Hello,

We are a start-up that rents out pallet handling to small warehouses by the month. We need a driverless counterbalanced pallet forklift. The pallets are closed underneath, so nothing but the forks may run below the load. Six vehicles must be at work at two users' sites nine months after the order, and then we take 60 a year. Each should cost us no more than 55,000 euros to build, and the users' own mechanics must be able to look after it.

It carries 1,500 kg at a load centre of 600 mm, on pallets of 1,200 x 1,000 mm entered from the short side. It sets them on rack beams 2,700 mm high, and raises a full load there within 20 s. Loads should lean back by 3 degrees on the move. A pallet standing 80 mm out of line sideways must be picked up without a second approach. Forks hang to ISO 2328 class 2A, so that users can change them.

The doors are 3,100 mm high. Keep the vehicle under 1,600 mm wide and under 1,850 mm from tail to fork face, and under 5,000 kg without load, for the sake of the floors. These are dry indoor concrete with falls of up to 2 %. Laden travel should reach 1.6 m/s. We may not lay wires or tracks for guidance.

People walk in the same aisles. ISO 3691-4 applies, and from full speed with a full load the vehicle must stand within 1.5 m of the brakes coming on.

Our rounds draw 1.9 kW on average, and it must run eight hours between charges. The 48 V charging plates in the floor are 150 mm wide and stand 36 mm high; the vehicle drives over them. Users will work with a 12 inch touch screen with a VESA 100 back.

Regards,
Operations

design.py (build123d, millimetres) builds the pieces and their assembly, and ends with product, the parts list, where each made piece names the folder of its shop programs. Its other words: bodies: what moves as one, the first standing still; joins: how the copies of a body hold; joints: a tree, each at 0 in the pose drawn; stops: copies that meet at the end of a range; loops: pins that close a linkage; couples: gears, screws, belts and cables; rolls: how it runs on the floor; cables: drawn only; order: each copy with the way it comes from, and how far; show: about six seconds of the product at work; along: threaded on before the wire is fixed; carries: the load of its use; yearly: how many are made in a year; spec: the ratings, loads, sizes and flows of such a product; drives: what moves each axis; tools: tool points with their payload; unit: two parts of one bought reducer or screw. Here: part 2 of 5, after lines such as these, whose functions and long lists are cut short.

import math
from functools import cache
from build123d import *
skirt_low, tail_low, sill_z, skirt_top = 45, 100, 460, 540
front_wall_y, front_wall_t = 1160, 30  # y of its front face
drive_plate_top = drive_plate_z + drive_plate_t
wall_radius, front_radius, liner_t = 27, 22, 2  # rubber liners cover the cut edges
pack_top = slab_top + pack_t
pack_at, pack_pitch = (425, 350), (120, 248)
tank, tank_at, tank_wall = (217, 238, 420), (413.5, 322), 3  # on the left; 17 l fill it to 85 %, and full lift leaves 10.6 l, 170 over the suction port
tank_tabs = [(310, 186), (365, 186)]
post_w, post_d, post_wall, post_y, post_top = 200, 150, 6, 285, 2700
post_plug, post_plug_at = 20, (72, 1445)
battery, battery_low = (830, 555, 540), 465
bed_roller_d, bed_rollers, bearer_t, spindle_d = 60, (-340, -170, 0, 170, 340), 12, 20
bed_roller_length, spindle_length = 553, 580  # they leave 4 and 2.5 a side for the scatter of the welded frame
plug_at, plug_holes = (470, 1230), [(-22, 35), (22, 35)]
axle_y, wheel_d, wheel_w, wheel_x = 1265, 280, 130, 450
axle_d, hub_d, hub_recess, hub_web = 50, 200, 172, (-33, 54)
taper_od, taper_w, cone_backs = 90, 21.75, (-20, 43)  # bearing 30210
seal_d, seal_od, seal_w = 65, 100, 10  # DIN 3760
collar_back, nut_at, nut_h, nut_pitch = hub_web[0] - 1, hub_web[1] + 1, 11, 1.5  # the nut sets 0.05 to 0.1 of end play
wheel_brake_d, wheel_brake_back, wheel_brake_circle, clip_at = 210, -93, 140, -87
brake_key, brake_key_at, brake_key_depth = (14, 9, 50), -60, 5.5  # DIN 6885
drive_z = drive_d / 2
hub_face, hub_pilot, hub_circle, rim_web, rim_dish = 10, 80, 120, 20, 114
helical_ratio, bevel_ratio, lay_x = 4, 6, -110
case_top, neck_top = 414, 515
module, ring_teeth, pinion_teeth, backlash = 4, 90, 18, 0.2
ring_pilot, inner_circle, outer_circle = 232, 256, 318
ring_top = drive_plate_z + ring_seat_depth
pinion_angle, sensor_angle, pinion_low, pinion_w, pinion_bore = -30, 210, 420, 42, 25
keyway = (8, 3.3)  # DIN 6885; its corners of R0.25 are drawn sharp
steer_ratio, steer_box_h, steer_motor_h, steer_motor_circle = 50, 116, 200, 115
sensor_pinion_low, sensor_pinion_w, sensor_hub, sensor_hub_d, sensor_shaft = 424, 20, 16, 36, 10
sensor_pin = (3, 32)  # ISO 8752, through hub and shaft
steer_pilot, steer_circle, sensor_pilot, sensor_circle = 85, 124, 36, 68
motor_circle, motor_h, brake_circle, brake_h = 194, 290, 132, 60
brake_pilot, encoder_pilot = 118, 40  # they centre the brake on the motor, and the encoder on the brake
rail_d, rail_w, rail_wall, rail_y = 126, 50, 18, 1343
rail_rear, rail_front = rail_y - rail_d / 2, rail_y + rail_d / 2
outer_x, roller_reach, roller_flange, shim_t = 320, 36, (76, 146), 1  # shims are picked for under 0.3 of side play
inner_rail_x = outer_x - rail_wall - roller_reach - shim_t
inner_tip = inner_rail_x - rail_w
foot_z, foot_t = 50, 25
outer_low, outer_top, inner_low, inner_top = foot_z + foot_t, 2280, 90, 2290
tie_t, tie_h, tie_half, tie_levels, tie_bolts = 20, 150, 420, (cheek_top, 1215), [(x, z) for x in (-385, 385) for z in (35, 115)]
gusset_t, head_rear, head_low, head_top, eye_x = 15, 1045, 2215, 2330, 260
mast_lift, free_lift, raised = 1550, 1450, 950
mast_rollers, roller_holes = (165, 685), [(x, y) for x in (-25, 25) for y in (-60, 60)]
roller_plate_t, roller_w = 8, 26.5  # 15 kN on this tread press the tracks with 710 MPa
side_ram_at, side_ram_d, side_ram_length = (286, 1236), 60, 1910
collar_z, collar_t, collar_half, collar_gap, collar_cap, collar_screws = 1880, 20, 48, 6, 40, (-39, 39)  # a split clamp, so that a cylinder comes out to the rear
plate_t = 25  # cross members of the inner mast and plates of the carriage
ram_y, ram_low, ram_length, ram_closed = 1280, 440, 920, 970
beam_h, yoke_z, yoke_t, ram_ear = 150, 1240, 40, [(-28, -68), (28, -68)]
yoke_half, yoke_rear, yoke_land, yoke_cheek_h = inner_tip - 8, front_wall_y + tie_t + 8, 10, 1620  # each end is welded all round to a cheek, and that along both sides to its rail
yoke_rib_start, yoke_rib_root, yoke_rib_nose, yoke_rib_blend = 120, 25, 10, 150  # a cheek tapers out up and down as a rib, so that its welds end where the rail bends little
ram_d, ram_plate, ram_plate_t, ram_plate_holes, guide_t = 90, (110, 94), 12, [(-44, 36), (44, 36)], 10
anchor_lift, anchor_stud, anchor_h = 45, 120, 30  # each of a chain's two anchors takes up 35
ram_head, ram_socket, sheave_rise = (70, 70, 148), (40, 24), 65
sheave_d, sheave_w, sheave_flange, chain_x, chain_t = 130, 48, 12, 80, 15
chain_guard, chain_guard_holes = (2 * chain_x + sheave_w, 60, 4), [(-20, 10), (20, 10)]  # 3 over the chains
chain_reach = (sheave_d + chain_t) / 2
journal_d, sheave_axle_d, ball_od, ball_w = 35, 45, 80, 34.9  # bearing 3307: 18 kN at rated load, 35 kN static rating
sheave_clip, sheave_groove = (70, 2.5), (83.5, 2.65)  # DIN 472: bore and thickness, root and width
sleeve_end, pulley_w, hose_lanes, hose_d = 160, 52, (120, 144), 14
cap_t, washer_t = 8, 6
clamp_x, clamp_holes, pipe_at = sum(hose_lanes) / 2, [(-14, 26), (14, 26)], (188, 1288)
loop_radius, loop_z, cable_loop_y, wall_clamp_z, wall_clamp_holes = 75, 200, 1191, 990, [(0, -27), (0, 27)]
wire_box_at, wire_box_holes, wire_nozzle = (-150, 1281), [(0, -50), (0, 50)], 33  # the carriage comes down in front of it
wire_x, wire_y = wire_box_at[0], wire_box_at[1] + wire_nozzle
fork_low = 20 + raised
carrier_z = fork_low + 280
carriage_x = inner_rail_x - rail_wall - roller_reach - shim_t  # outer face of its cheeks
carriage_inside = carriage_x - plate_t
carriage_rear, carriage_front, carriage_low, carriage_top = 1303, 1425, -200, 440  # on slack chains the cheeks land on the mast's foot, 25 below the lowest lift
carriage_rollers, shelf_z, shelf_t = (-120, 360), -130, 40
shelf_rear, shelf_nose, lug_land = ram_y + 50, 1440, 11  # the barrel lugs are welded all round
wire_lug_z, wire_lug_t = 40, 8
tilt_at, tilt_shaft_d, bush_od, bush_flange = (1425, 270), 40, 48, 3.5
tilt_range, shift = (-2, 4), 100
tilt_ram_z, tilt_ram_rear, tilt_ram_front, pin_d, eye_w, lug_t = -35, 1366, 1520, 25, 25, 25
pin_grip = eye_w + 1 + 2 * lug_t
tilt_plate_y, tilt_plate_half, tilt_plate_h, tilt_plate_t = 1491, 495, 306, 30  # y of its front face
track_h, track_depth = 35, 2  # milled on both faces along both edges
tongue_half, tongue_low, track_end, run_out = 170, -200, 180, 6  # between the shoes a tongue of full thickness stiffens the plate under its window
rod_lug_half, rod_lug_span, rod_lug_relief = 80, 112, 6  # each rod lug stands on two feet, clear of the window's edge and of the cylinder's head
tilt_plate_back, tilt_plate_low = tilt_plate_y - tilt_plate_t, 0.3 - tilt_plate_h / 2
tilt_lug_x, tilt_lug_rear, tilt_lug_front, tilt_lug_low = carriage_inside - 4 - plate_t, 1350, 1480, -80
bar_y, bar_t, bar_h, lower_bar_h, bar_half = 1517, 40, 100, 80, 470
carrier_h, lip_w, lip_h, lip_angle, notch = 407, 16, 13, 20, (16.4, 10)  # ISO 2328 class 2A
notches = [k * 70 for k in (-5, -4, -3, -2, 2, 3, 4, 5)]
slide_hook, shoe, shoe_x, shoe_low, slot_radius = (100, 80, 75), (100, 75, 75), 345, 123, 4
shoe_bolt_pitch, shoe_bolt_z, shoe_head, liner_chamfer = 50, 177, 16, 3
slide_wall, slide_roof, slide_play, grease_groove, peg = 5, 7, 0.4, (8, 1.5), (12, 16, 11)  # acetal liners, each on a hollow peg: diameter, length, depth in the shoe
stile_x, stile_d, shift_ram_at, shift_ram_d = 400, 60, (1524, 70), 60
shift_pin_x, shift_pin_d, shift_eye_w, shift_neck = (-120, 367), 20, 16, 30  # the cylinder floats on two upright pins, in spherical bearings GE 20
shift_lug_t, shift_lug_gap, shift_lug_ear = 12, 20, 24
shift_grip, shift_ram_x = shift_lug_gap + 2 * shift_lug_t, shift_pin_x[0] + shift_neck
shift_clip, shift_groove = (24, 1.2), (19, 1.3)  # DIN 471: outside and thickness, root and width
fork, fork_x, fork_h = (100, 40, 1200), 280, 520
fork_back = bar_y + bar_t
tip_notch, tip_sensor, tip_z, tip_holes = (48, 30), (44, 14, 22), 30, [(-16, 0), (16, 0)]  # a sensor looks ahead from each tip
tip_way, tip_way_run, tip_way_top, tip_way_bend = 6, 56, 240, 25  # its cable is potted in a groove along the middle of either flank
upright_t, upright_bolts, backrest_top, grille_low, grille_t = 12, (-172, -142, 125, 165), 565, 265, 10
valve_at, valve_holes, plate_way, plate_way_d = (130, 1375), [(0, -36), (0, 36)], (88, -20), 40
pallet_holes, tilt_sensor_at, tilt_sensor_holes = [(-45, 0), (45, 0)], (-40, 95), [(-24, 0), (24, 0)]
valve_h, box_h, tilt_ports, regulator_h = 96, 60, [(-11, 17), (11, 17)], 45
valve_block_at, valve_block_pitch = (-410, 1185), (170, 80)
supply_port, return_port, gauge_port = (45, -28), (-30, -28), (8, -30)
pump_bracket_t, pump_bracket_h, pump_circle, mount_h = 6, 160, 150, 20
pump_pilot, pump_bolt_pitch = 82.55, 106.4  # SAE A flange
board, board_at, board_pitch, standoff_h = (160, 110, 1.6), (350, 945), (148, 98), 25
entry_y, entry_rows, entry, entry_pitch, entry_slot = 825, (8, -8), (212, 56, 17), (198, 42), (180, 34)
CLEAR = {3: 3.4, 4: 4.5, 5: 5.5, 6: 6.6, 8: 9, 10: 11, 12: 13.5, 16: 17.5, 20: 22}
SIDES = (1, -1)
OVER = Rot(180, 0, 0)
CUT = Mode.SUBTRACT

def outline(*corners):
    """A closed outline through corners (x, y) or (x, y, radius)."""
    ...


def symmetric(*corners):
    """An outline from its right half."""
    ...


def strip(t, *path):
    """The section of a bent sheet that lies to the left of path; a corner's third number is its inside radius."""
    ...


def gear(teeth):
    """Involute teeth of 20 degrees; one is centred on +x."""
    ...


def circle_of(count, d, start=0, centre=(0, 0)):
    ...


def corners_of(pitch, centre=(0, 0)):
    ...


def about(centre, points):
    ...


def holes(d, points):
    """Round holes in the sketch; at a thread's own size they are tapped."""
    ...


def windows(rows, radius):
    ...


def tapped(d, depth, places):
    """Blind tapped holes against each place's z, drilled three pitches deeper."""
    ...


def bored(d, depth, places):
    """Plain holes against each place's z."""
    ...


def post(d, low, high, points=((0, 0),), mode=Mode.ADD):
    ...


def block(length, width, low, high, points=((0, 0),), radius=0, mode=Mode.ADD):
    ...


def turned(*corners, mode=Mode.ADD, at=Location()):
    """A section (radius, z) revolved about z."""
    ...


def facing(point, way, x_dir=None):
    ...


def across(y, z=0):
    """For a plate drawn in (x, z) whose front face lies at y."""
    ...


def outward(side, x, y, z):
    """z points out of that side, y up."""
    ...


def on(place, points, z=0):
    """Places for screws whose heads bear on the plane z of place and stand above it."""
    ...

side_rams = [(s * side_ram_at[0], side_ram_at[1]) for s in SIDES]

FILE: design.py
def make_roller_shim():
    with BuildPart() as part:
        with BuildSketch():
            RectangleRounded(*roller_flange, 8)
            holes(CLEAR[12], roller_holes)
        extrude(amount=shim_t)
    return part.part


def make_mast_foot():
    with BuildPart() as part:
        with BuildSketch():
            add(symmetric((outer_x + 6, side_ram_at[1] - 42, 15), (outer_x + 6, rail_front + 8, 8)))
            holes(CLEAR[12], side_rams)
            holes(6, about(wire_box_at, wire_box_holes))
        extrude(amount=foot_t)
    return part.part


def make_mast_tie():
    with BuildPart() as part:
        with BuildSketch():
            add(symmetric((tie_half, 0, 12), (tie_half, tie_h, 12)))
            holes(CLEAR[20], tie_bolts)
        extrude(amount=tie_t)
    return part.part


def make_mast_bracket():
    with BuildPart() as part:
        with BuildSketch():
            add(outline((front_wall_y + tie_t, 0), (rail_front - 25, 0, 25), (rail_front - 25, tie_h, 25), (front_wall_y + tie_t, tie_h)))
        extrude(amount=tie_t)
    return part.part


def make_head_gusset():
    with BuildPart() as part:
        with BuildSketch():
            add(outline((head_rear, head_top - 5), (head_rear, head_low - 10, 20), (1130, 2120, 40), (rail_rear - 30, 2060, 40), (rail_rear + 15, 1990, 10),
                        (rail_front - 12, 1990, 10), (rail_front - 12, head_top + 10, 15), (head_rear + 60, head_top + 10, 15)))
        extrude(amount=gusset_t)
    return part.part


def make_head_tie():
    with BuildPart() as part:
        with BuildSketch():
            add(symmetric((outer_x, head_low), (outer_x, head_top - 5)))
            holes(36, [(s * eye_x, head_top - 45) for s in SIDES])  # lifting eyes
        extrude(amount=tie_t)
    return part.part


def make_ram_collar():
    (x, y), rail_tip, shoulder = side_ram_at, outer_x - rail_w, rail_rear - 8
    with BuildPart() as part:
        with BuildSketch():
            add(outline((x - collar_half, y + collar_gap), (x + collar_half, y + collar_gap), (x + collar_half, shoulder, 6), (outer_x, rail_rear), (rail_tip + 2, rail_rear),
                        (rail_tip - 8, shoulder), (x - collar_half, shoulder, 6)))
            holes(side_ram_d, [side_ram_at])
        extrude(amount=collar_t)
        tapped(8, 18, [facing((x + k, y + collar_gap, collar_t / 2), (0, -1, 0)) for k in collar_screws])
    return part.part


cap_screws = [facing((x, -collar_cap, collar_t / 2), (0, -1, 0)) for x in collar_screws]


def make_collar_cap():
    with BuildPart() as part:
        with BuildSketch():
            add(symmetric((collar_half, -collar_cap, 2), (collar_half, 0)))
            Circle(side_ram_d / 2, mode=CUT)
        extrude(amount=collar_t)
        bored(CLEAR[8], collar_cap, cap_screws)
    return part.part


def make_inner_head():
    x, rear = outer_x - 8, front_wall_y + 45
    with BuildPart() as part:
        with BuildSketch():
            add(symmetric((x, rear, 25), (x, rail_rear - 8, 10), (inner_rail_x + 12, rail_rear + 20, 15), (inner_rail_x + 12, rail_front + 8, 8),
                          (inner_tip - 12, rail_front + 8, 8), (inner_tip - 12, rail_rear - 5, 25)))
            holes(CLEAR[16], side_rams)
        extrude(amount=plate_t)
    return part.part


def make_inner_beam():
    with BuildPart() as part:
        with BuildSketch():
            add(symmetric((inner_tip, 0), (inner_tip, beam_h)))
        extrude(amount=plate_t)
    return part.part


def make_ram_seat():
    with BuildPart() as part:
        with BuildSketch():
            RectangleRounded(*ram_plate, 12)
            Circle(40.4 / 2, mode=CUT)
            holes(8, ram_plate_holes)
        extrude(amount=plate_t)
    return part.part


def make_barrel_guide():
    """It steadies the free-lift barrel and lets it slide, so that the ram seat alone takes the load; wide holes let it follow the barrel."""
    with BuildPart() as part:
        with BuildSketch():
            add(symmetric((44, -84, 8), (44, -52, 10), (60, -30, 15), (60, 22, 6)))
            Circle(ram_d / 2 + 0.3, mode=CUT)
            holes(12.5, ram_ear)
        extrude(amount=guide_t)
    return part.part


rear_strand, front_strand = ram_y - chain_reach, ram_y + chain_reach


def make_chain_yoke():
    with BuildPart() as part:
        with BuildSketch():
            add(symmetric((yoke_half - 35, yoke_rear, 20), (yoke_half - 15, yoke_rear + yoke_land, 20), (yoke_half, yoke_rear + yoke_land), (yoke_half, rail_rear - yoke_land)))
            holes(ram_d + 6, [(0, ram_y)])
            holes(CLEAR[20], [(s * chain_x, rear_strand) for s in SIDES])
            windows([(s * clamp_x, yoke_rear, 44, 2 * (rear_strand + 12 - yoke_rear)) for s in SIDES], 10)  # made-up hoses and cables are laid in from behind
            holes(10, about((0, ram_y), ram_ear))
        extrude(amount=yoke_t)
        tapped(6, 14, [p for s in SIDES for p in on(Pos(s * clamp_x, rear_strand), clamp_holes, yoke_t)])
    return part.part


def make_yoke_cheek():
    half = [(rail_rear, yoke_cheek_h / 2), (rail_rear - yoke_rib_nose, yoke_cheek_h / 2), (rail_rear - yoke_rib_root, yoke_rib_start, yoke_rib_blend), (yoke_rear, yoke_t / 2 + 15, 15)]
    with BuildPart() as part:
        with BuildSketch():
            add(outline(*half, *[(y, -z, *rest) for y, z, *rest in reversed(half)]))
        extrude(amount=plate_t)
    return part.part


ram_set_screws = [facing((0, -ram_socket[0] / 2, ram_socket[1] / 2), (0, -1, 0)), facing((0, 0.01 - sheave_axle_d / 2, sheave_rise), (0, -1, 0))]


def make_ram_head():
    length, width, height = ram_head
    with BuildPart() as part:
        block(length, width, 0, height)
        post(ram_socket[0], 0, ram_socket[1], mode=CUT)
        bored(sheave_axle_d, length, [outward(1, length / 2, 0, sheave_rise)])
        bored(8, 24, [place * Pos(0, 0, 20) for place in ram_set_screws])
        tapped(8, 16, on(Location(), chain_guard_holes, height))
    return part.part


def make_chain_guard():
    with BuildPart() as part:
        with BuildSketch():
            RectangleRounded(*chain_guard[:2], 8)
            holes(CLEAR[8], chain_guard_holes)
        extrude(amount=chain_guard[2])
    return part.part


def make_sheave_axle():
    r, journal, shoulder, end = sheave_axle_d / 2 - 0.01, journal_d / 2 - 0.005, chain_x - ball_w / 2, sleeve_end - 0.5
    half = [(r, shoulder - 1), (r - 1, shoulder), (journal, shoulder), (journal, end - 1), (journal - 1, end), (0, end)]
    with BuildPart() as part:
        turned(*half, *[(x, -z) for x, z in reversed(half)])
        tapped(10, 25, [Pos(0, 0, end), Pos(0, 0, -end) * OVER])
    return part.part


sheave_seat = ball_od / 2 - 0.012  # N7, as the ring turns under its load


def make_chain_sheave():
    r, flange, end, seat, groove = sheave_d / 2, sheave_d / 2 + 10, sheave_w / 2, sheave_seat, sheave_groove[0] / 2
    with BuildPart() as part:
        turned((seat - 4, -end), (flange, -end), (flange, sheave_flange - end), (r, sheave_flange - end), (r, end - sheave_flange), (flange, end - sheave_flange), (flange, end),
               (seat + 1, end), (seat, end - 1), (seat, -ball_w / 2), (seat - 4, -ball_w / 2))
        post(2 * groove, ball_w / 2, ball_w / 2 + sheave_groove[1], mode=CUT)
    return part.part


pulley_start = (hose_lanes[0] + hose_lanes[1] - pulley_w) / 2


def make_pulley_sleeve():
    start, bore, r = chain_x + ball_w / 2, journal_d / 2, sheave_axle_d / 2 - 0.08
    with BuildPart() as part:
        turned((bore, start), (r, start), (r, pulley_start - 3.4), (r + 7, pulley_start - 3.4), (r + 7, pulley_start - 0.4), (r, pulley_start - 0.4),
               (r, sleeve_end - 1), (r - 1, sleeve_end), (bore, sleeve_end))
    return part.part


def make_hose_pulley():
    tread, flange, bore = chain_reach - hose_d / 2, chain_reach + 6, sheave_axle_d / 2
    grooves = [corner for x in hose_lanes for corner in ((flange, x - 8), (tread, x - 8), (tread, x + 8), (flange, x + 8))]
    with BuildPart() as part:
        turned((bore, pulley_start), (flange, pulley_start), *grooves, (flange, sleeve_end - 0.4), (bore, sleeve_end - 0.4))
    return part.part


def make_axle_cap():
    with BuildPart() as part:
        with BuildSketch():
            Circle(58 / 2)
            Circle(CLEAR[10] / 2, mode=CUT)
        extrude(amount=cap_t)
    return part.part


# Carriage, tilt frame and fork carrier

ear = 40  # metal round the tilt shaft
shaft_screw_x = carriage_x - plate_t / 2  # a screw through each cheek's ear pins the shaft against sliding and turning


def make_carriage_cheek():
    y, z = tilt_at
    with BuildPart() as part:
        with BuildSketch():
            add(outline((carriage_rear, carriage_low, 10), (carriage_front - 25, carriage_low, 15), (carriage_front, shelf_z - 10, 25), (carriage_front, z - 62, 15), (y + ear, z - 28, 25), (y + ear, z + 28, 25),
                        (carriage_front, z + 62, 15), (carriage_front, carriage_top), (carriage_rear, carriage_top, 10)))
            holes(tilt_shaft_d, [tilt_at])
            holes(12, [p for level_z in carriage_rollers for p in about((rail_y, level_z), roller_holes)])
        extrude(amount=plate_t)
        bored(10, ear - 15, [facing((y + ear, z, plate_t / 2), (1, 0, 0))])
    return part.part


def make_carriage_shelf():
    with BuildPart() as part:
        with BuildSketch():
            add(symmetric((carriage_inside, shelf_rear), (carriage_inside, carriage_front), (100, carriage_front, 60), (55, shelf_nose, 30)))
            holes(CLEAR[20], [(s * chain_x, front_strand) for s in SIDES])
            holes(6, [p for s in SIDES for p in about((s * valve_at[0], valve_at[1]), valve_holes)])
        extrude(amount=shelf_t)
    return part.part


def make_carriage_tie():
    with BuildPart() as part:
        with BuildSketch():
            add(symmetric((carriage_inside, tilt_at[1] + 75), (carriage_inside, carriage_top)))
        extrude(amount=plate_t)
    return part.part


def make_barrel_lug():
    """Its toe reaches forward under the cylinder; the seam is bevelled and welded through."""
    y, z, foot, heel, toe = tilt_ram_rear, tilt_ram_z, shelf_z + shelf_t, shelf_rear + lug_land, shelf_nose - lug_land
    with BuildPart() as part:
        with BuildSketch():
            add(outline((heel, foot), (toe, foot), (toe, foot + 14, 3), (y + 25, foot + 16, 18), (y + 25, z + 25, 22), (heel, z + 25, 22)))
            holes(pin_d, [(y, z)])
        extrude(amount=lug_t)
    return part.part


def make_wire_lug():
    with BuildPart() as part:
        with BuildSketch():
            add(outline((-carriage_inside, -18), (wire_x + 13, -12, 11), (wire_x + 13, 12, 11), (-carriage_inside, 18)))
            holes(9, [(wire_x, 0)])
        extrude(amount=wire_lug_t)
    return part.part


def make_rod_lug():
    """It bridges the tilt plate's window; each foot is welded along both sides and its end, throat 6."""
    y, z = tilt_ram_front, tilt_ram_z
    half = [(tilt_plate_y, rod_lug_half), (tilt_plate_y + 10, rod_lug_half), (y - 4, 53, 20), (y + 26, 25, 20)]
    with BuildPart() as part:
        with BuildSketch():
            add(outline(*[(a, z - b, *r) for a, b, *r in half], *[(a, z + b, *r) for a, b, *r in reversed(half)]))
            windows([(tilt_plate_y, z, 2 * rod_lug_relief, rod_lug_span)], rod_lug_relief - 1)
            holes(pin_d, [(y, z)])
        extrude(amount=lug_t)
    return part.part


def make_clevis_pin():
    r = pin_d / 2 - 0.025
    with BuildPart() as part:
        turned((0, -5), (17, -5), (17, 0), (r, 0), (r, pin_grip - 0.7), (r - 1, pin_grip + 0.3), (0, pin_grip + 0.3))
        tapped(10, 25, [Pos(0, 0, pin_grip + 0.3)])
    return part.part


def make_tilt_plate():
    with BuildPart() as part:
        with BuildSketch():
            add(symmetric((tongue_half - 50, tongue_low, 20), (tongue_half, tilt_plate_low - 10), (tongue_half, tilt_plate_low, run_out),
                          (tilt_plate_half, tilt_plate_low), (tilt_plate_half, tilt_plate_h / 2)))
            windows([(0, tilt_ram_z, 92, 92)], 25)
            holes(plate_way_d, [(s * plate_way[0], plate_way[1]) for s in SIDES])  # ways for hoses and cables
            holes(5, about(tilt_sensor_at, tilt_sensor_holes))
        extrude(amount=tilt_plate_t)
        for low in (0, tilt_plate_t - track_depth):
            block(2 * tilt_plate_half, track_h, low, low + track_depth, [(0, (tilt_plate_h - track_h) / 2)], mode=CUT)
            block(2 * (tilt_plate_half - track_end), 2 * track_h, low, low + track_depth, [(s * tilt_plate_half, -tilt_plate_h / 2) for s in SIDES], run_out, CUT)
    return part.part


def make_tilt_lug():
    """It reaches over the tilt plate's top edge and is deepest there: 55 MPa at rated load. Its seam is bevelled from both sides and welded through, all round."""
    (y, z), back, track, top = tilt_at, tilt_plate_back, tilt_plate_back + track_depth, tilt_plate_h / 2
    with BuildPart() as part:
        with BuildSketch():
            add(outline((back, tilt_lug_low), (back, top - track_h + 1), (track, top - track_h + 3), (track, top), (tilt_lug_front, top), (tilt_lug_front, top + 20, 40),
                        (y + ear, top + 75, 60), (y + ear, z + ear, ear - 4), (y - ear, z + ear, ear - 4), (tilt_lug_rear, top, 150), (tilt_lug_rear, top - 90, 80),
                        (back - 20, tilt_lug_low, 8)))
            holes(bush_od, [tilt_at])
        extrude(amount=plate_t)
        bored(6, ear - 20, [facing((y + ear, z, plate_t / 2), (1, 0, 0))])  # grease nipple
    return part.part


def make_tilt_bush():
    bore, r = tilt_shaft_d / 2 + 0.05, bush_od / 2 + 0.03  # still runs free on the shaft once it is pressed into the lug
    with BuildPart() as part:
        turned((bore + 0.5, -bush_flange), (r + 6, -bush_flange), (r + 6, 0), (r, 0), (r, plate_t - 1), (r - 0.6, plate_t), (bore + 0.5, plate_t),
               (bore, plate_t - 0.5), (bore, 0.5 - bush_flange))
        bored(3.5, 6, [facing((r, 0, plate_t / 2), (1, 0, 0))])  # grease way
    return part.part


def make_tilt_shaft():
    r = tilt_shaft_d / 2 - 0.01
    with BuildPart() as part:
        turned((0, -carriage_x), (r - 1, -carriage_x), (r, 1 - carriage_x), (r, carriage_x - 1), (r - 1, carriage_x), (0, carriage_x))
        bored(12.5, tilt_shaft_d, [facing((tilt_shaft_d / 2, 0, s * shaft_screw_x), (1, 0, 0)) for s in SIDES])
    return part.part


def make_shift_lug():
    x, y, r = shift_pin_x[0], shift_ram_at[0], shift_lug_ear
    with BuildPart() as part:
        with BuildSketch():
            add(outline((x - 65, tilt_plate_y), (x + r, tilt_plate_y), (x + r, y + r, r - 1), (x - 12, y + r, r - 1), (x - 65, tilt_plate_y + 10)))
            holes(shift_pin_d, [(x, y)])
        extrude(amount=shift_lug_t)
    return part.part


def make_stile_lug():
    x, y, r = shift_pin_x[1], shift_ram_at[0], shift_lug_ear
    with BuildPart() as part:
        with BuildSketch():
            add(outline((stile_x, y - r), (stile_x, y + r), (x - r, y + r, r - 1), (x - r, y - r, r - 1)))
            holes(shift_pin_d, [(x, y)])
        extrude(amount=shift_lug_t)
    return part.part


slide_slot = (tilt_plate_back + track_depth - slide_play - bar_y, tilt_plate_y - track_depth - bar_y)  # y of the liner's flanks
shoe_slot, shoe_roof = (slide_slot[0] - slide_wall, slide_slot[1] + slide_wall), tilt_plate_h / 2 + slide_roof
peg_place = Pos(0, sum(shoe_slot) / 2, shoe_roof + peg[2])
shoe_nipple = Pos(0, sum(shoe_slot) / 2, shoe_low + shoe[2])
shoe_bolts = [facing((s * shoe_bolt_pitch / 2, -shoe[1], shoe_bolt_z), (0, -1, 0)) for s in SIDES]


def slide_block(length, depth, height):
    """A block that grips an edge of the tilt plate: the liner's slot, the hole of its peg, and the grease way."""
    with BuildSketch(Plane.YZ, mode=Mode.PRIVATE) as sketch:
        add(outline((0, shoe_low), (0, shoe_low + height), (-depth, shoe_low + height), (-depth, shoe_low), (shoe_slot[0], shoe_low),
                    (shoe_slot[0], shoe_roof, slot_radius), (shoe_slot[1], shoe_roof, slot_radius), (shoe_slot[1], shoe_low)))
    extrude(sketch.sketch, amount=length / 2, both=True)
    bored(peg[0], peg[2], [peg_place])
    bored(6, 8, [shoe_nipple])
    bored(5, height - 20, [shoe_nipple])


def make_slide_hook():
    """Welded to the bar below and at both ends, throat 8. At rated load it is pulled off with 20 kN: 20 MPa in the weld, 62 in the jaw."""
    with BuildPart() as part:
        slide_block(*slide_hook)
    return part.part


def make_slide_shoe():
    """The load presses it onto the lower bar; its screws only keep the carrier from lifting off."""
    with BuildPart() as part:
        slide_block(*shoe)
        bored(CLEAR[16], shoe[1], shoe_bolts)
        bored(26, shoe_head, shoe_bolts)
    return part.part


def make_slide_liner():
    """A wearing piece. Grease comes through its peg, and a groove leads it over the roof and down both flanks."""
    (rear, front), (width, depth), middle, roof = shoe_slot, grease_groove, sum(slide_slot) / 2, tilt_plate_h / 2
    with BuildPart() as part:
        block(shoe[0], front - rear - 0.1, shoe_low, shoe_roof, [(0, middle)])
        chamfer(part.edges().filter_by(Axis.X).group_by(Axis.Z)[-1], liner_chamfer)
        block(shoe[0], slide_slot[1] - slide_slot[0], shoe_low, roof, [(0, middle)], mode=CUT)
        with BuildSketch(Plane.XY.offset(shoe_low)):
            with Locations((0, middle)):
                SlotOverall(slide_slot[1] - slide_slot[0] + 2 * depth, width, rotation=90)
        extrude(amount=roof + depth - shoe_low, mode=CUT)
        post(peg[0], roof, shoe_roof, [(0, middle)], CUT)
    return part.part


lip_foot = lip_w + lip_h * math.tan(math.radians(lip_angle))


def fork_bar(height, end_bolts):
    """Lip and notches to ISO 2328 class 2A, and the holes for the backrest."""
    top, low = carrier_h / 2, carrier_h / 2 - height
    with BuildSketch(Plane.YZ, mode=Mode.PRIVATE) as sketch:
        add(outline((0, low), (bar_t, low), (bar_t, top), (bar_t - lip_w, top), (bar_t - lip_foot, top - lip_h), (0, top - lip_h)))
    extrude(sketch.sketch, amount=bar_half, both=True)
    block(notch[0], 2 * bar_t, top - notch[1], top, [(x, 0) for x in notches], mode=CUT)
    tapped(12, 24, [outward(s, bar_half, bar_t / 2, abs(z)) for s in SIDES for z in end_bolts])


def make_fork_bar():
    with BuildPart() as part:
        fork_bar(bar_h, upright_bolts[2:])
    return part.part


def make_lower_fork_bar():
    """Drawn with its lip up. It is low enough to pass under the rod lugs as the carrier is hung on."""
    with BuildPart() as part:
        fork_bar(lower_bar_h, upright_bolts[:2])
        bored(16, bar_t, [facing((s * shoe_x + k * shoe_bolt_pitch / 2, 0, shoe_bolt_z), (0, -1, 0)) for s in SIDES for k in SIDES])
        tapped(6, 14, [facing((x, bar_t, (carrier_h - lower_bar_h) / 2), (0, 1, 0)) for x, _ in pallet_holes])
    return part.part


def make_stile():
    with BuildPart() as part:
        block(bar_t, stile_d, lower_bar_h - carrier_h / 2, carrier_h / 2 - bar_h)
    return part.part


def make_backrest_upright():
    rear, front, low = bar_y - 3, fork_back + 3, -carrier_h / 2 - 8
    with BuildPart() as part:
        with BuildSketch():
            add(outline((rear, low, 15), (front + 34, low, 25), (front + 34, 25, 25), (front, 55, 20), (front, backrest_top, 12), (rear, backrest_top, 12)))
            holes(CLEAR[12], [(bar_y + bar_t / 2, z) for z in upright_bolts])
        extrude(amount=upright_t)
    return part.part


def make_backrest_grille():
    top = backrest_top - 25
    with BuildPart() as part:
        with BuildSketch():
            add(symmetric((bar_half, grille_low), (bar_half, top)))
            windows([(k * 112, (grille_low + top) / 2 - 10, 72, top - grille_low - 90) for k in (-3.5, -2.5, -1.5, -0.5, 0.5, 1.5, 2.5, 3.5)], 10)
        extrude(amount=grille_t)
    return part.part


# Bought: fasteners

HEAD = {3: (5.5, 2.5), 4: (7, 3), 5: (8.5, 4), 6: (10, 5), 8: (13, 6), 10: (16, 8), 12: (18, 10), 16: (24, 14)}  # head, key


def hexagon(flats, low, high, mode=Mode.ADD):
    with BuildSketch(Plane.XY.offset(low), mode=Mode.PRIVATE) as sketch:
        RegularPolygon(flats / 2, 6, major_radius=False)
    extrude(sketch.sketch, amount=high - low, mode=mode)


@cache
def make_cap_screw(d, length):
    head, key = HEAD[d]
    with BuildPart() as part:
        turned((0, -length), (d / 2, -length), (d / 2, 0), (head / 2, 0), (head / 2, 0.9 * d), (0.45 * head, d), (0, d))
        hexagon(key, 0.45 * d, d, CUT)
    return part.part


@cache
def make_button_screw(d, length):
    head, height, key = {4: (7.6, 2.2, 2.5), 5: (9.5, 2.75, 3), 6: (10.5, 3.3, 4), 8: (14, 4.4, 5), 10: (17.5, 5.5, 6)}[d]
    with BuildPart() as part:
        turned((0, -length), (d / 2, -length), (d / 2, 0), (head / 2, 0), (head / 2, 0.15 * height), (0.42 * head, 0.6 * height), (0.24 * head, height), (0, height))
        hexagon(key, 0.4 * height, height, CUT)
    return part.part


def make_hex_bolt(d, length):
    flats, height = {10: (16, 6.4), 20: (30, 12.5)}[d]
    with BuildPart() as part:
        post(d, -length, 0)
        hexagon(flats, 0, height)
    return part.part


@cache
def make_set_screw(d, length):
    with BuildPart() as part:
        turned((0, -length), (0.3 * d, -length), (d / 2, 0.2 * d - length), (d / 2, 0), (0, 0))
        hexagon(d / 2, -d / 2, 0, CUT)
    return part.part


@cache
def make_nut(d, flats, height):
    with BuildPart() as part:
        hexagon(flats, 0, height)
        post(d, 0, height, mode=CUT)
    return part.part


tie_rod_length = pack_top - tail_low + 42  # from 5 above the floor's underside, with thread to spare for a high stack


def make_tie_rod():
    with BuildPart() as part:
        post(20, -tie_rod_length, 0)
    return part.part


def make_key():
    with BuildPart() as part:
        block(7, 8, 0, 32)
    return part.part


def make_brake_key():
    with BuildPart() as part:
        with BuildSketch():
            SlotOverall(brake_key[2], brake_key[0])
        extrude(amount=brake_key[1])
    return part.part


def make_circlip(bore, outside, height):
    """Its lugs are left out"""
    with BuildPart() as part:
        post(outside, 0, height)
        post(bore, 0, height, mode=CUT)
        block(bore / 4, bore, 0, height, [(0, outside / 2)], mode=CUT)
    return part.part


def make_spring_pin(d, length):
    """Its slit is drawn closed"""
    with BuildPart() as part:
        post(d + 0.04, 0, length)
        post(0.6 * d, 0, length, mode=CUT)
    return part.part


shift_clip_z = shift_grip + 0.3


def make_shift_pin():
    r, root, end, groove = shift_pin_d / 2 - 0.02, shift_groove[0] / 2, shift_grip + 6, shift_clip_z + shift_groove[1]
    with BuildPart() as part:
        turned((0, -4), (14, -4), (14, 0), (r, 0), (r, shift_clip_z), (root, shift_clip_z), (root, groove), (r, groove), (r, end - 1), (r - 1, end), (0, end))
    return part.part


def make_bearing_nut():
    with BuildPart() as part:
        turned((axle_d / 2, 0), (30.5, 0), (35, 2.5), (35, nut_h), (axle_d / 2, nut_h))
        with Locations((0, 0, nut_h / 2)), PolarLocations(35, 4, 45):
            Box(5, 6, nut_h, mode=CUT)
    return part.part


def make_standoff():
    with BuildPart() as part:
        hexagon(5.5, 0, standoff_h)
        post(3, -5, 0)
        post(3, 3, standoff_h, mode=CUT)
    return part.part


def make_grommet(hole, wall, cable):
    r = hole / 2
    with BuildPart() as part:
        turned((cable / 2, 2), (r + 2.5, 2, 1), (r + 2.5, 0), (r, 0), (r, -wall), (r + 0.6, -wall), (r - 0.5, -wall - 2), (cable / 2, -wall - 2))
    return part.part


def make_blanking_plug():
    r = post_plug / 2
    with BuildPart() as part:
        turned((0, 2.5), (r + 3, 2.5, 1.5), (r + 3, 0), (r, 0), (r, -post_wall), (r + 0.6, -post_wall), (r - 0.5, -post_wall - 2), (0, -post_wall - 2))
    return part.part


def make_cable_entry(leads):
    """A split frame on a gasket, filled with slit rubber inserts that grip the leads."""
    length, width, height = entry
    with BuildPart() as part:
        block(length, width, -height, 0, radius=5)
        for x, row, d in leads.values():
            post(d, -height, 0, [(x, entry_rows[row])], CUT)
        post(CLEAR[5], -height, 0, corners_of(entry_pitch), CUT)
        post(9.5, -height, -7, corners_of(entry_pitch), CUT)
    return part.part


def make_liner(size, radius, wall):
    """A rubber lining for a window (width, height), or without a radius for a round hole; its lip lies on z = 0."""
    with BuildPart() as part:
        for grow, low, high, mode in ((-0.05, -wall, 0, Mode.ADD), (4, 0, liner_t, Mode.ADD), (-liner_t, -wall, liner_t, CUT)):
            if radius:
                block(size[0] + 2 * grow, size[1] + 2 * grow, low, high, radius=radius + grow, mode=mode)
            else:
                post(size + 2 * grow, low, high, mode=mode)
    return part.part


def make_nipple():
    with BuildPart() as part:
        hexagon(7, 0, 3)
        turned((0, -5.5), (3, -5.5), (3, 3), (2.3, 5.5), (3.25, 8), (2.2, 10.5), (0, 10.5))
    return part.part


def make_twin_clamp(d):
    lanes = [(x - clamp_x, 0) for x in hose_lanes]
    with BuildPart() as part:
        block(50, 50, 0, 6, [(0, 10)], radius=4)
        block(50, 30, 6, 30, radius=4)
        post(d, 0, 30, lanes, CUT)
        post(CLEAR[6], 0, 6, clamp_holes, CUT)
    return part.part


def make_wall_clamp(d, reach):
    with BuildPart() as part:
        block(50, 72, 0, 6, radius=4)
        block(50, 30, 6, reach + 12, radius=4)
        bored(d, 30, [facing((x - clamp_x, 15, reach), (0, 1, 0)) for x in hose_lanes])
        post(CLEAR[6], 0, 6, wall_clamp_holes, CUT)
    return part.part


def make_rubber_mount():
    with BuildPart() as part:
        turned((0, -12), (4, -12), (4, 0), (15, 0), (15, 3), (13, mount_h / 2), (15, mount_h - 3), (15, mount_h), (4, mount_h), (4, 8), (0, 8))
    return part.part


# Bought: wheels, bearings and the drive unit

def make_tyre(d, width, bore):
    with BuildPart() as part:
        turned((bore / 2, -width / 2), (bore / 2 + 6, -width / 2), (d / 2, 5 - width / 2, 6), (d / 2, width / 2 - 5, 6), (bore / 2 + 6, width / 2), (bore / 2, width / 2))
    return part.part


def make_bearing_cup():
    with BuildPart() as part:
        turned((38, 0), (taper_od / 2, 0), (taper_od / 2, 17), (42.5, 17))
    return part.part


def make_bearing_cone():
    with BuildPart() as part:
        turned((axle_d / 2, 1.75), (38.42, 1.75), (42.45, 17), (33, 19), (33, taper_w - 0.05), (axle_d / 2, taper_w - 0.05))
    return part.part


def make_shaft_seal():
    lip, r = seal_d / 2, seal_od / 2 + 0.03
    with BuildPart() as part:
        turned((r, 0), (r, seal_w), (lip + 1, seal_w), (lip + 2, 6), (lip, 3), (lip + 1, 1.5), (lip + 4.5, 1.5), (lip + 4.5, seal_w - 2.5), (r - 2.5, seal_w - 2.5), (r - 2.5, 0))
    return part.part


disc_pack = (seal_od / 2 + 2, hub_recess / 2 - 2, hub_web[0] - 24)  # inner and outer radius, back


def make_wheel_brake_magnet():
    r, (inside, outside, back), step = wheel_brake_d / 2, disc_pack, -wheel_w / 2 - 2
    with BuildPart() as part:
        turned((axle_d / 2, collar_back), (inside - 0.1, collar_back), (inside - 0.1, back - 0.1), (outside, back - 0.1), (outside, step), (r, step), (r, wheel_brake_back, 3),
               (33, wheel_brake_back), (33, clip_at), (axle_d / 2, clip_at))
        block(brake_key[0], 2 * (brake_key[1] - brake_key_depth + 0.3), clip_at, collar_back, [(0, -axle_d / 2)], mode=CUT)
    return part.part


def make_wheel_brake_discs():
    inside, outside, back = disc_pack
    plates = [corner for z in (4, 10, 16) for corner in ((outside, back + z), (outside - 3, back + z), (outside - 3, back + z + 2), (outside, back + z + 2))]
    with BuildPart() as part:
        turned((inside, back), (outside, back), *plates, (outside, hub_web[0] - 3), (outside - 3, hub_web[0]), (inside, hub_web[0]))
        post(10, hub_web[0] - 16, hub_web[0], circle_of(4, wheel_brake_circle, 45), CUT)
    return part.part


def race(low, high, width, grow):
    """The boundary between the two rings of a bearing, with the bulge of its balls."""
    middle = (low + high) / 2
    return [(width + grow, low), (width + grow, middle - 4), (width + 4 + grow, middle), (width + grow, middle + 4), (width + grow, high)]


def make_ball_inner():
    with BuildPart() as part:
        turned((journal_d / 2, -ball_w / 2), *race(-ball_w / 2, ball_w / 2, 27, 0), (journal_d / 2, ball_w / 2))
    return part.part


def make_ball_outer():
    with BuildPart() as part:
        turned((ball_od / 2, -ball_w / 2), *race(-ball_w / 2, ball_w / 2, 27, 0.04), (ball_od / 2, ball_w / 2))
    return part.part


def make_roller_pivot():
    with BuildPart() as part:
        block(*roller_flange, 0, roller_plate_t, radius=8)
        post(CLEAR[12], 0, roller_plate_t, roller_holes, CUT)
        turned((0, roller_plate_t), *race(roller_plate_t, roller_reach - 0.5, 25, 0), (12, roller_reach - 0.5), (10, roller_reach - 0.1), (0, roller_reach - 0.1))
    return part.part


def make_roller_ring():
    r, low = rail_d / 2 - rail_wall - 0.2, roller_plate_t + 0.5
    with BuildPart() as part:
        turned((r, low, 1), *race(low, low + roller_w, 25, 0.04), (r, low + roller_w, 1))
    return part.part


def make_slewing_inner():
    with BuildPart() as part:
        turned((110, 420), *race(420, 462, 141, 0), (141, ring_top), (ring_pilot / 2 - 0.03, ring_top), (ring_pilot / 2 - 0.03, ring_top + 6),
               (ring_pilot / 2 - 2, ring_top + 10), (110, ring_top + 10))
        post(12, ring_top - 30, ring_top, circle_of(8, inner_circle, 22.5), CUT)
    return part.part


def make_slewing_outer():
    with BuildPart() as part:
        with BuildSketch(Plane.XY.offset(422)):
            add(gear(ring_teeth))
        extrude(amount=40)
        post(346, case_top, 422)
        turned((0, case_top), (141.05, case_top), *race(420, 462, 141, 0.05)[1:], (0, 462), mode=CUT)
        post(CLEAR[12], case_top, 462, circle_of(8, outer_circle, 22.5), CUT)
        post(19, 449, 462, circle_of(8, outer_circle, 22.5), CUT)
    return part.part


wheel_axis = facing((0, 0, drive_z), (1, 0, 0), (0, 1, 0))

def make_gear_case():
    lay = [(lay_x, 0)]
    with BuildPart() as part:
        post(346, case_top - 20, case_top)
        post(214, case_top, neck_top)
        post(202, 354, case_top, lay)
        post(90, 354, case_top)
        block(88, 120, 240, 354, [(lay_x - 11, 0)], radius=22)
        turned((0, -165), (125, -165, 22), (125, -77, 8), (68, -77), (62, -14), (0, -14), at=wheel_axis)
        turned((0, -158.05), (30.03, -158.05), (30.03, -152), (106, -152), (106, -88), (30.03, -88), (30.03, -14), (0, -14), at=wheel_axis, mode=CUT)
        post(184, 362, 391, lay, CUT)
        post(52, 362, 391, mode=CUT)
        post(36.06, 260, 400.05, lay, CUT)
        post(42.06, 391, neck_top, mode=CUT)
        post(150, case_top + 20, neck_top, mode=CUT)
        post(12, case_top - 20, case_top, circle_of(8, outer_circle, 22.5), CUT)
        post(10, neck_top - 24, neck_top, circle_of(4, motor_circle, 45), CUT)
    return part.part


def make_gear_output():
    with BuildPart() as part:
        turned((0, -158), (30, -158), (30, -151.95), (45, -151.95), (45, -148), (100, -148), (100, -130), (66, -126), (60, -136), (30, -136), (30, -13.95),
               (75, -13.95), (75, hub_face), (hub_pilot / 2 - 0.03, hub_face), (hub_pilot / 2 - 0.03, hub_face + 14), (hub_pilot / 2 - 2, hub_face + 16), (0, hub_face + 16))
        post(12, -13.95, hub_face, circle_of(6, hub_circle), CUT)
    return part.part


def make_gear_layshaft():
    with BuildPart() as part:
        turned((0, drive_z + 66), (15, drive_z + 66), (18, drive_z + 92), (18, 362.05), (28, 362.05), (28, 366), (87.9, 366), (87.9, 388), (18, 388), (18, 400), (0, 400))
    return part.part


def make_gear_input():
    with BuildPart() as part:
        turned((0, 362.05), (18, 362.05), (18, 366), (21.9, 366), (21.9, 388), (18, 388), (18, 390), (22, 390), (22, 390.95), (21, 390.95), (21, neck_top - 10), (14, neck_top - 10), (14, neck_top - 62), (0, neck_top - 62))
        block(6, 8, neck_top - 62, neck_top - 10, [(14, 0)], mode=CUT)
    return part.part


def motor_frame(height):
    """Stator pack between a flange and a slotted end shield, with four tie bolts."""
    post(168, 0, height - 62)
    turned((0, height - 62), (88, height - 62), (88, height - 8), (80, height), (0, height))
    post(22, height - 62, height - 48, circle_of(4, 186))
    post(7, 14, height - 62, circle_of(4, 186))
    with Locations((0, 0, height - 26)), PolarLocations(88, 20, 9):
        Box(14, 10, 30, mode=CUT)


motor_studs = [(-104, y) for y in (-30, 0, 30)]


def make_traction_stator():
    with BuildPart() as part:
        post(214, 0, 14)
        post(149.9, -5, 0)
        post(brake_pilot - 0.04, motor_h, motor_h + 1.9)
        motor_frame(motor_h)
        block(44, 96, motor_h - 110, motor_h - 70, [(-100, 0)], radius=6)
        post(10, motor_h - 70, motor_h - 50, motor_studs)
        post(111, 35, motor_h - 40, mode=CUT)
        post(30.06, -5, motor_h + 2, mode=CUT)
        post(CLEAR[10], 0, 14, circle_of(4, motor_circle, 45), CUT)
        post(8, motor_h - 26, motor_h, circle_of(3, brake_circle), CUT)
    return part.part


def make_traction_rotor():
    top = motor_h + brake_h + 22
    with BuildPart() as part:
        turned((0, -60), (14, -60), (14, -10), (15, -10), (15, 35.05), (22, 35.05), (22, 60), (55, 60), (55, motor_h - 65), (22, motor_h - 65), (22, motor_h - 40.05),
               (15, motor_h - 40.05), (15, motor_h + 2), (12.5, motor_h + 2), (12.5, motor_h + brake_h + 4), (6, motor_h + brake_h + 4), (6, top), (0, top))
        block(6, 8, -56, -14, [(13.8, 0)])
        block(6, 8, motor_h + 2, motor_h + 22, [(12.3, 0)])
    return part.part


def make_brake_magnet():
    with BuildPart() as part:
        turned((brake_pilot / 2, 0), (75, 0), (75, 18), (72, 18), (72, 21), (75, 21), (75, brake_h, 3), (encoder_pilot / 2, brake_h), (encoder_pilot / 2, 22.1),
               (30, 22.1), (30, 14.1), (brake_pilot / 2, 14.1))
        post(CLEAR[8], 0, brake_h, circle_of(3, brake_circle), CUT)
        post(4, brake_h - 10, brake_h, circle_of(2, 70, 90), CUT)
    return part.part


def make_brake_disc():
    with BuildPart() as part:
        turned((12.5, 2), (57, 2), (57, 14), (24, 14), (24, 22), (12.5, 22))
        block(6, 8, 2, 22, [(12.5, 0)], mode=CUT)
    return part.part


def make_motor_encoder():
    with BuildPart() as part:
        block(24, 84, 0, 3, radius=8)
        turned((0, 30), (29, 30, 3), (29, 0), (encoder_pilot / 2 - 0.02, 0), (encoder_pilot / 2 - 0.02, -2.5), (encoder_pilot / 2 - 0.5, -3), (0, -3))
        post(33.2, -3, 24, mode=CUT)  # 0.6 clear of its ring
        post(12, 30, 40)
        post(CLEAR[4], 0, 3, circle_of(2, 70, 90), CUT)
    return part.part


def make_encoder_ring():
    with BuildPart() as part:
        turned((6.015, 4), (16, 4), (16, 20), (6.015, 20))  # bonded, which spares the motor's bearings a press
    return part.part


def square_flange(low, high):
    with BuildSketch(Plane.XY.offset(low), mode=Mode.PRIVATE) as sketch:
        RectangleRounded(100, 100, 12, rotation=45)
    extrude(sketch.sketch, amount=high - low)


def make_steering_gearbox():
    pilot = steer_pilot / 2 - 0.02
    with BuildPart() as part:
        turned((0, -20), (pilot - 1, -20), (pilot, -19), (pilot, 0), (72, 0), (72, 12), (46, 12), (46, steer_box_h), (0, steer_box_h))
        square_flange(steer_box_h - 14, steer_box_h)
        turned((0, -20), (15.03, -20), (15.03, 30), (39, 30), (39, 90), (12.03, 90), (12.03, steer_box_h - 4), (30, steer_box_h - 4), (30, steer_box_h), (0, steer_box_h), mode=CUT)
        post(CLEAR[8], 0, 12, circle_of(4, steer_circle, 45), CUT)
        post(6, steer_box_h - 14, steer_box_h, circle_of(4, steer_motor_circle), CUT)
    return part.part


def make_planet_carrier():
    end, shoulder, r = pinion_low + 0.5 - drive_plate_top, pinion_low + pinion_w - drive_plate_top, pinion_bore / 2 - 0.005
    with BuildPart() as part:
        turned((5, end), (r, end), (r, shoulder), (15, shoulder), (15, 30.05), (37, 30.05), (37, 70), (8.05, 70), (8.05, 50), (0, 50), (0, end + 24), (5, end + 24))
        block(8, keyway[0], end + 4.5, end + 36.5, [(pinion_bore / 2, 0)], mode=CUT)
    return part.part


def make_sun_shaft():
    top = steer_box_h - 6
    with BuildPart() as part:
        turned((0, 50.05), (8, 50.05), (8, 70.05), (20, 70.05), (20, 89.95), (12, 89.95), (12, top), (7, top), (7, top - 26), (0, top - 26))
        block(4, 5, top - 26, top, [(7, 0)], mode=CUT)
    return part.part


def make_steering_stator():
    top = steer_motor_h - 26
    with BuildPart() as part:
        turned((0, -3), (29.97, -3), (29.97, 0), (50, 0), (50, 36), (47, 36), (47, 134), (50, 134), (50, top, 6), (30, top), (30, steer_motor_h, 4), (0, steer_motor_h))
        square_flange(0, 10)
        with Locations((0, 0, 23), (0, 0, 152)), PolarLocations(50, 8, 22.5):
            Box(8, 24, 8, mode=CUT)
        post(49, 20, 150, mode=CUT)
        post(17.06, -3, top, mode=CUT)
        post(CLEAR[6], 0, 10, circle_of(4, steer_motor_circle), CUT)
    return part.part


def make_steering_rotor():
    with BuildPart() as part:
        turned((0, -30), (7, -30), (7, -4), (8.5, -4), (8.5, 20.05), (12, 20.05), (12, 45), (24, 45), (24, 125), (12, 125), (12, 149.95), (8.5, 149.95), (8.5, 170), (0, 170))
        block(4, 5, -28, -8, [(6.8, 0)])
    return part.part


def make_angle_encoder():
    with BuildPart() as part:
        block(62, 62, 0, 6, radius=6)
        turned((0, -22), (sensor_pilot / 2 - 1, -22), (sensor_pilot / 2 - 0.02, -21), (sensor_pilot / 2 - 0.02, 6), (27, 6), (27, 60, 4), (7, 60), (7, 72), (0, 72))
        post(sensor_shaft + 0.04, -22, 10, mode=CUT)
        post(30, 10, 14, mode=CUT)
        post(CLEAR[5], 0, 6, circle_of(4, sensor_circle, 45), CUT)
    return part.part


def make_angle_shaft():
    with BuildPart() as part:
        post(sensor_shaft - 0.02, sensor_pinion_low - drive_plate_top, 10.05)
        post(28, 10.05, 13.95)
        bored(sensor_pin[0], sensor_shaft, [across(-sensor_shaft / 2, sensor_pinion_low + sensor_hub / 2 - drive_plate_top)])
    return part.part


# Bought: hydraulics, chain ends and forks

def barrel(outside, bore, rod, length, base, room):
    turned((0, 0), (outside / 2, 0), (outside / 2, length - 4), (outside / 2 - 4, length), (rod / 2 + 0.04, length), (rod / 2 + 0.04, base + room),
           (bore / 2, base + room), (bore / 2, base), (0, base))


def piston(bore, rod, low, height, end):
    turned((0, low), (bore / 2 - 0.04, low), (bore / 2 - 0.04, low + height), (rod / 2, low + height), (rod / 2, end), (0, end))


def make_side_barrel():
    with BuildPart() as part:
        barrel(side_ram_d, 48, 36, side_ram_length, 60, mast_lift + 60)
        post(12, 0, 26, mode=CUT)
    return part.part


def make_side_rod():
    end = inner_top - outer_low
    with BuildPart() as part:
        piston(48, 36, 60, 60, end)
        post(16, end - 32, end, mode=CUT)
    return part.part


def make_centre_barrel():
    with BuildPart() as part:
        barrel(ram_d, 75, 60, ram_length, 40, free_lift / 2 + 60)
        post(40, -20, 0)
        block(*ram_plate, 0, ram_plate_t, radius=12)
        post(CLEAR[8], 0, ram_plate_t, ram_plate_holes, CUT)
    return part.part


def make_centre_ram():
    with BuildPart() as part:
        piston(75, 60, 40, 60, ram_closed)
        post(ram_socket[0] - 0.04, ram_closed, ram_closed + ram_socket[1] - 2)
    return part.part


def tilt_length(angle):
    """From pin to pin of the tilt cylinder."""
    pivot = Vector(*tilt_at)
    return ((Vector(tilt_ram_front, tilt_ram_z) - pivot).rotate(Axis.Z, angle) + pivot - Vector(tilt_ram_rear, tilt_ram_z)).length


tilt_stroke = [round(tilt_length(angle) - tilt_length(0), 2) for angle in tilt_range]


def eye(z, toward, pin=pin_d, width=eye_w):
    with BuildSketch(Plane.YZ, mode=Mode.PRIVATE) as sketch:
        with Locations((0, z)):
            Circle(23)
        with Locations((0, z + toward * 15)):
            Rectangle(32, 30)
        holes(pin + 0.04, [(0, z)])
    extrude(sketch.sketch, amount=width / 2, both=True)


def make_tilt_barrel():
    with BuildPart() as part:
        eye(0, 1)
        turned((0, 28), (30, 28), (38, 36), (38, 110), (34, 114), (12.54, 114), (12.54, 60 + tilt_stroke[1] - tilt_stroke[0]), (31.5, 60 + tilt_stroke[1] - tilt_stroke[0]), (31.5, 40), (0, 40))
    return part.part


def make_tilt_rod():
    with BuildPart() as part:
        piston(63, 25, 40 - tilt_stroke[0], 20, tilt_length(0) - 20)
        eye(tilt_length(0), -0.5)
    return part.part


def make_shift_barrel():
    """The balls of both eyes are left out"""
    with BuildPart() as part:
        barrel(shift_ram_d, 50, 25, 300, 30, 2 * shift + 30)
        eye(-shift_neck, 1, shift_pin_d, shift_eye_w)
    return part.part


def make_shift_rod():
    end = shift_pin_x[1] - shift_ram_x
    with BuildPart() as part:
        piston(50, 25, 30 + shift, 30, end - shift_neck)
        eye(end, -1, shift_pin_d, shift_eye_w)
    return part.part


def make_chain_anchor():
    with BuildPart() as part:
        post(20, -anchor_stud, 0)
        block(34, 26, 0, 55, radius=4)
        block(20, 26, anchor_h, 55, mode=CUT)
    return part.part


tip_seat = facing((0, fork[1] + fork[2] - tip_notch[1], tip_z), (0, 1, 0), (1, 0, 0))
tip_ways = [tip_seat * Rot(0, s * math.degrees(math.atan2((fork[0] - tip_way) / 2, tip_way_run)), 0) for s in SIDES]


def make_fork():
    width, t, length = fork
    top, low, tip = carrier_z + carrier_h / 2 - fork_low, carrier_z - carrier_h / 2 - fork_low - 1, t + length
    lip, foot, edge = lip_w + 0.2, lip_foot - 0.3, (t - tip_way) / 2
    with BuildPart() as part:
        with BuildSketch(Plane.YZ):  # hooks to ISO 2328 class 2A
            add(outline((0, 0, 30), (tip / 2, 0), (tip, t - 18, 3), (tip, t, 3), (t, t, 20), (t, fork_h, 12), (-38, fork_h, 8), (-38, top - 11.5), (-foot, top - 11.5),
                        (-lip, top), (0, top), (0, low), (-lip, low), (-foot, low + 11.5), (-38, low + 11.5), (-38, low - 25, 8), (0, low - 32)))
        extrude(amount=width / 2, both=True)
        post(16, top - 12, fork_h, [(0, -9)], CUT)
        block(tip_notch[0], 2 * tip_notch[1], 0, t, [(0, tip)], radius=2, mode=CUT)
        bored(4, 10, on(tip_seat, tip_holes))
        bored(tip_way, 2 * tip_way_run, [way * Pos(0, 0, tip_way) for way in tip_ways])
        with BuildSketch(Plane.YZ.offset(width / 2 - tip_way), Plane.YZ.offset(-width / 2)):
            add(strip(tip_way, (edge, tip_way_top), (edge, edge, tip_way_bend - tip_way / 2), (tip / 2, edge), (tip - tip_notch[1] - tip_way_run + 8, tip_z - tip_way / 2)))
        extrude(amount=tip_way, dir=(1, 0, 0), mode=CUT)
    return part.part


def make_tip_sensor():
    width, height, depth = tip_sensor
    with BuildPart() as part:
        block(width, height, 0, depth, radius=2)
        post(10, depth, depth + 1.5, [(-6, 0), (6, 0)])  # lenses
        post(CLEAR[4], 0, depth, tip_holes, CUT)
    return part.part


pump_motor_h = 300


def make_pump_motor():
    with BuildPart() as part:
        post(194, 0, 14)
        motor_frame(pump_motor_h)
        block(44, 96, pump_motor_h - 110, pump_motor_h - 70, [(-100, 0)], radius=6)
        post(10, pump_motor_h - 70, pump_motor_h - 50, motor_studs)
        post(pump_pilot + 0.05, 0, 7, mode=CUT)
        post(16.1, 0, 34, mode=CUT)
        post(10, 0, 22, circle_of(2, pump_bolt_pitch, 90), CUT)
        post(8, 0, 18, circle_of(4, pump_circle, 45), CUT)
    return part.part


pump_ports = [(20, -85, 38), (-22, -45, 28)]  # suction and pressure: y, z, diameter


def make_gear_pump():
    with BuildPart() as part:
        with BuildSketch():
            SlotOverall(130, 40, rotation=90)
            Circle(48)
            holes(CLEAR[10], circle_of(2, pump_bolt_pitch, 90))
        extrude(amount=-14)
        post(pump_pilot, 0, 6)
        post(15.9, 6, 32)
        block(94, 84, -112, -14, radius=18)
        post(17, -122, -112, corners_of((52, 62)))
        for y, z, d in pump_ports:
            with Locations(outward(-1, 47, y, z)):
                Cylinder(d / 2, 24)
    return part.part


tank_screws = tank_tabs + [p for p in corners_of(pack_pitch, pack_at) if p[1] > pack_at[1]]
tank_holes = [(tank_at[0] - x, y - tank_at[1]) for x, y in tank_screws]
suction_port, filter_at = (-32, 45), (valve_block_at[0] + return_port[0] + tank_at[0], -20)


def make_tank():
    length, width, height = tank
    with BuildPart() as part:
        block(length, width, 0, height, radius=20)
        block(28, 90, 0, 6, [(x, y - math.copysign(31, y)) for x, y in tank_holes], radius=8)
        block(length - 2 * tank_wall, width - 2 * tank_wall, 6, height - tank_wall, radius=20 - tank_wall, mode=CUT)
        post(84, height, height + 70, [filter_at])  # return filter
        post(50, height, height + 36, [(-40, -92)])  # filler cap
        with Locations(outward(1, length / 2 + 8, *suction_port)):
            Cylinder(19, 20)
        post(CLEAR[8], 0, 6, tank_holes, CUT)
    return part.part


def make_valve_block():
    with BuildPart() as part:
        block(valve_block_pitch[0] + 20, valve_block_pitch[1] + 20, 0, 10, radius=4)
        block(150, 100, 10, 75, radius=3)
        post(34, 75, 130, [(x, 10) for x in (-54, -18, 18, 54)])
        with Locations(*[outward(-1, 85, y, 45) for y in (-16, 16)]):
            Cylinder(12, 24)  # relief valves
        post(CLEAR[8], 0, 10, corners_of(valve_block_pitch), CUT)
        post(12, 61, 75, [gauge_port], CUT)
    return part.part


def make_pressure_sensor():
    with BuildPart() as part:
        hexagon(22, 0, 8)
        turned((0, -12), (6, -12), (6, 8), (10, 8), (10, 38), (6, 38), (6, 48), (0, 48))
    return part.part


def make_carriage_unit(height, ports=()):
    with BuildPart() as part:
        block(44, 88, 0, 6, radius=4)
        block(46, 60, 6, height, radius=3)
        post(CLEAR[6], 0, 6, valve_holes, CUT)
        if ports:
            post(12, height - 14, height, ports, CUT)
    return part.part


def make_flow_regulator():
    with BuildPart() as part:
        hexagon(17, 0, regulator_h - 10)
        post(12, -12, regulator_h)
    return part.part


# Bought: battery and electrics

def make_battery_tray():
    length, width, height = battery
    with BuildPart() as part:
        block(length, width, 0, height, radius=10)
        block(length - 12, width - 12, 6, height, radius=4, mode=CUT)
        bored(28, 6, [outward(s, length / 2, y, height - 24) for s in SIDES for y in (-150, 150)])
    return part.part


battery_poles = [(345, -235), (345, -165)]


def make_battery_cells():
    length, width, height = battery
    pitch_x, pitch_y, lid = (length - 22) / 6, (width - 22) / 4, height - 45
    cells = [((i - 2.5) * pitch_x, (k - 1.5) * pitch_y) for i in range(6) for k in range(4)]
    with BuildPart() as part:
        block(length - 22, width - 22, 6, lid - 15)
        block(pitch_x - 4, pitch_y - 4, lid - 15, lid, cells)
        post(34, lid, lid + 20, cells)  # filler caps
        block(24, 80, lid, lid + 16, [(x - 42, y + pitch_y / 2) for x, y in cells if y < pitch_y], radius=11)  # links
        block(80, 24, lid, lid + 16, [((i - 2) * pitch_x, (-1) ** i * (1.5 * pitch_y + 42)) for i in range(5)], radius=11)
        post(26, lid, lid + 28, battery_poles)
    return part.part


def make_bed_roller():
    with BuildPart() as part:
        post(bed_roller_d, -bed_roller_length / 2, bed_roller_length / 2)
        post(spindle_d, -spindle_length / 2, spindle_length / 2)
    return part.part


def make_vehicle_plug():
    with BuildPart() as part:
        block(70, 108, 0, 33, [(0, 20)], radius=4)
        block(58, 30, 6, 27, [(0, -19)], mode=CUT)
        block(44, 5, 5.2, 27.8, [(0, -11)], mode=CUT)  # detent
        post(CLEAR[6], 0, 33, plug_holes, CUT)
    return part.part
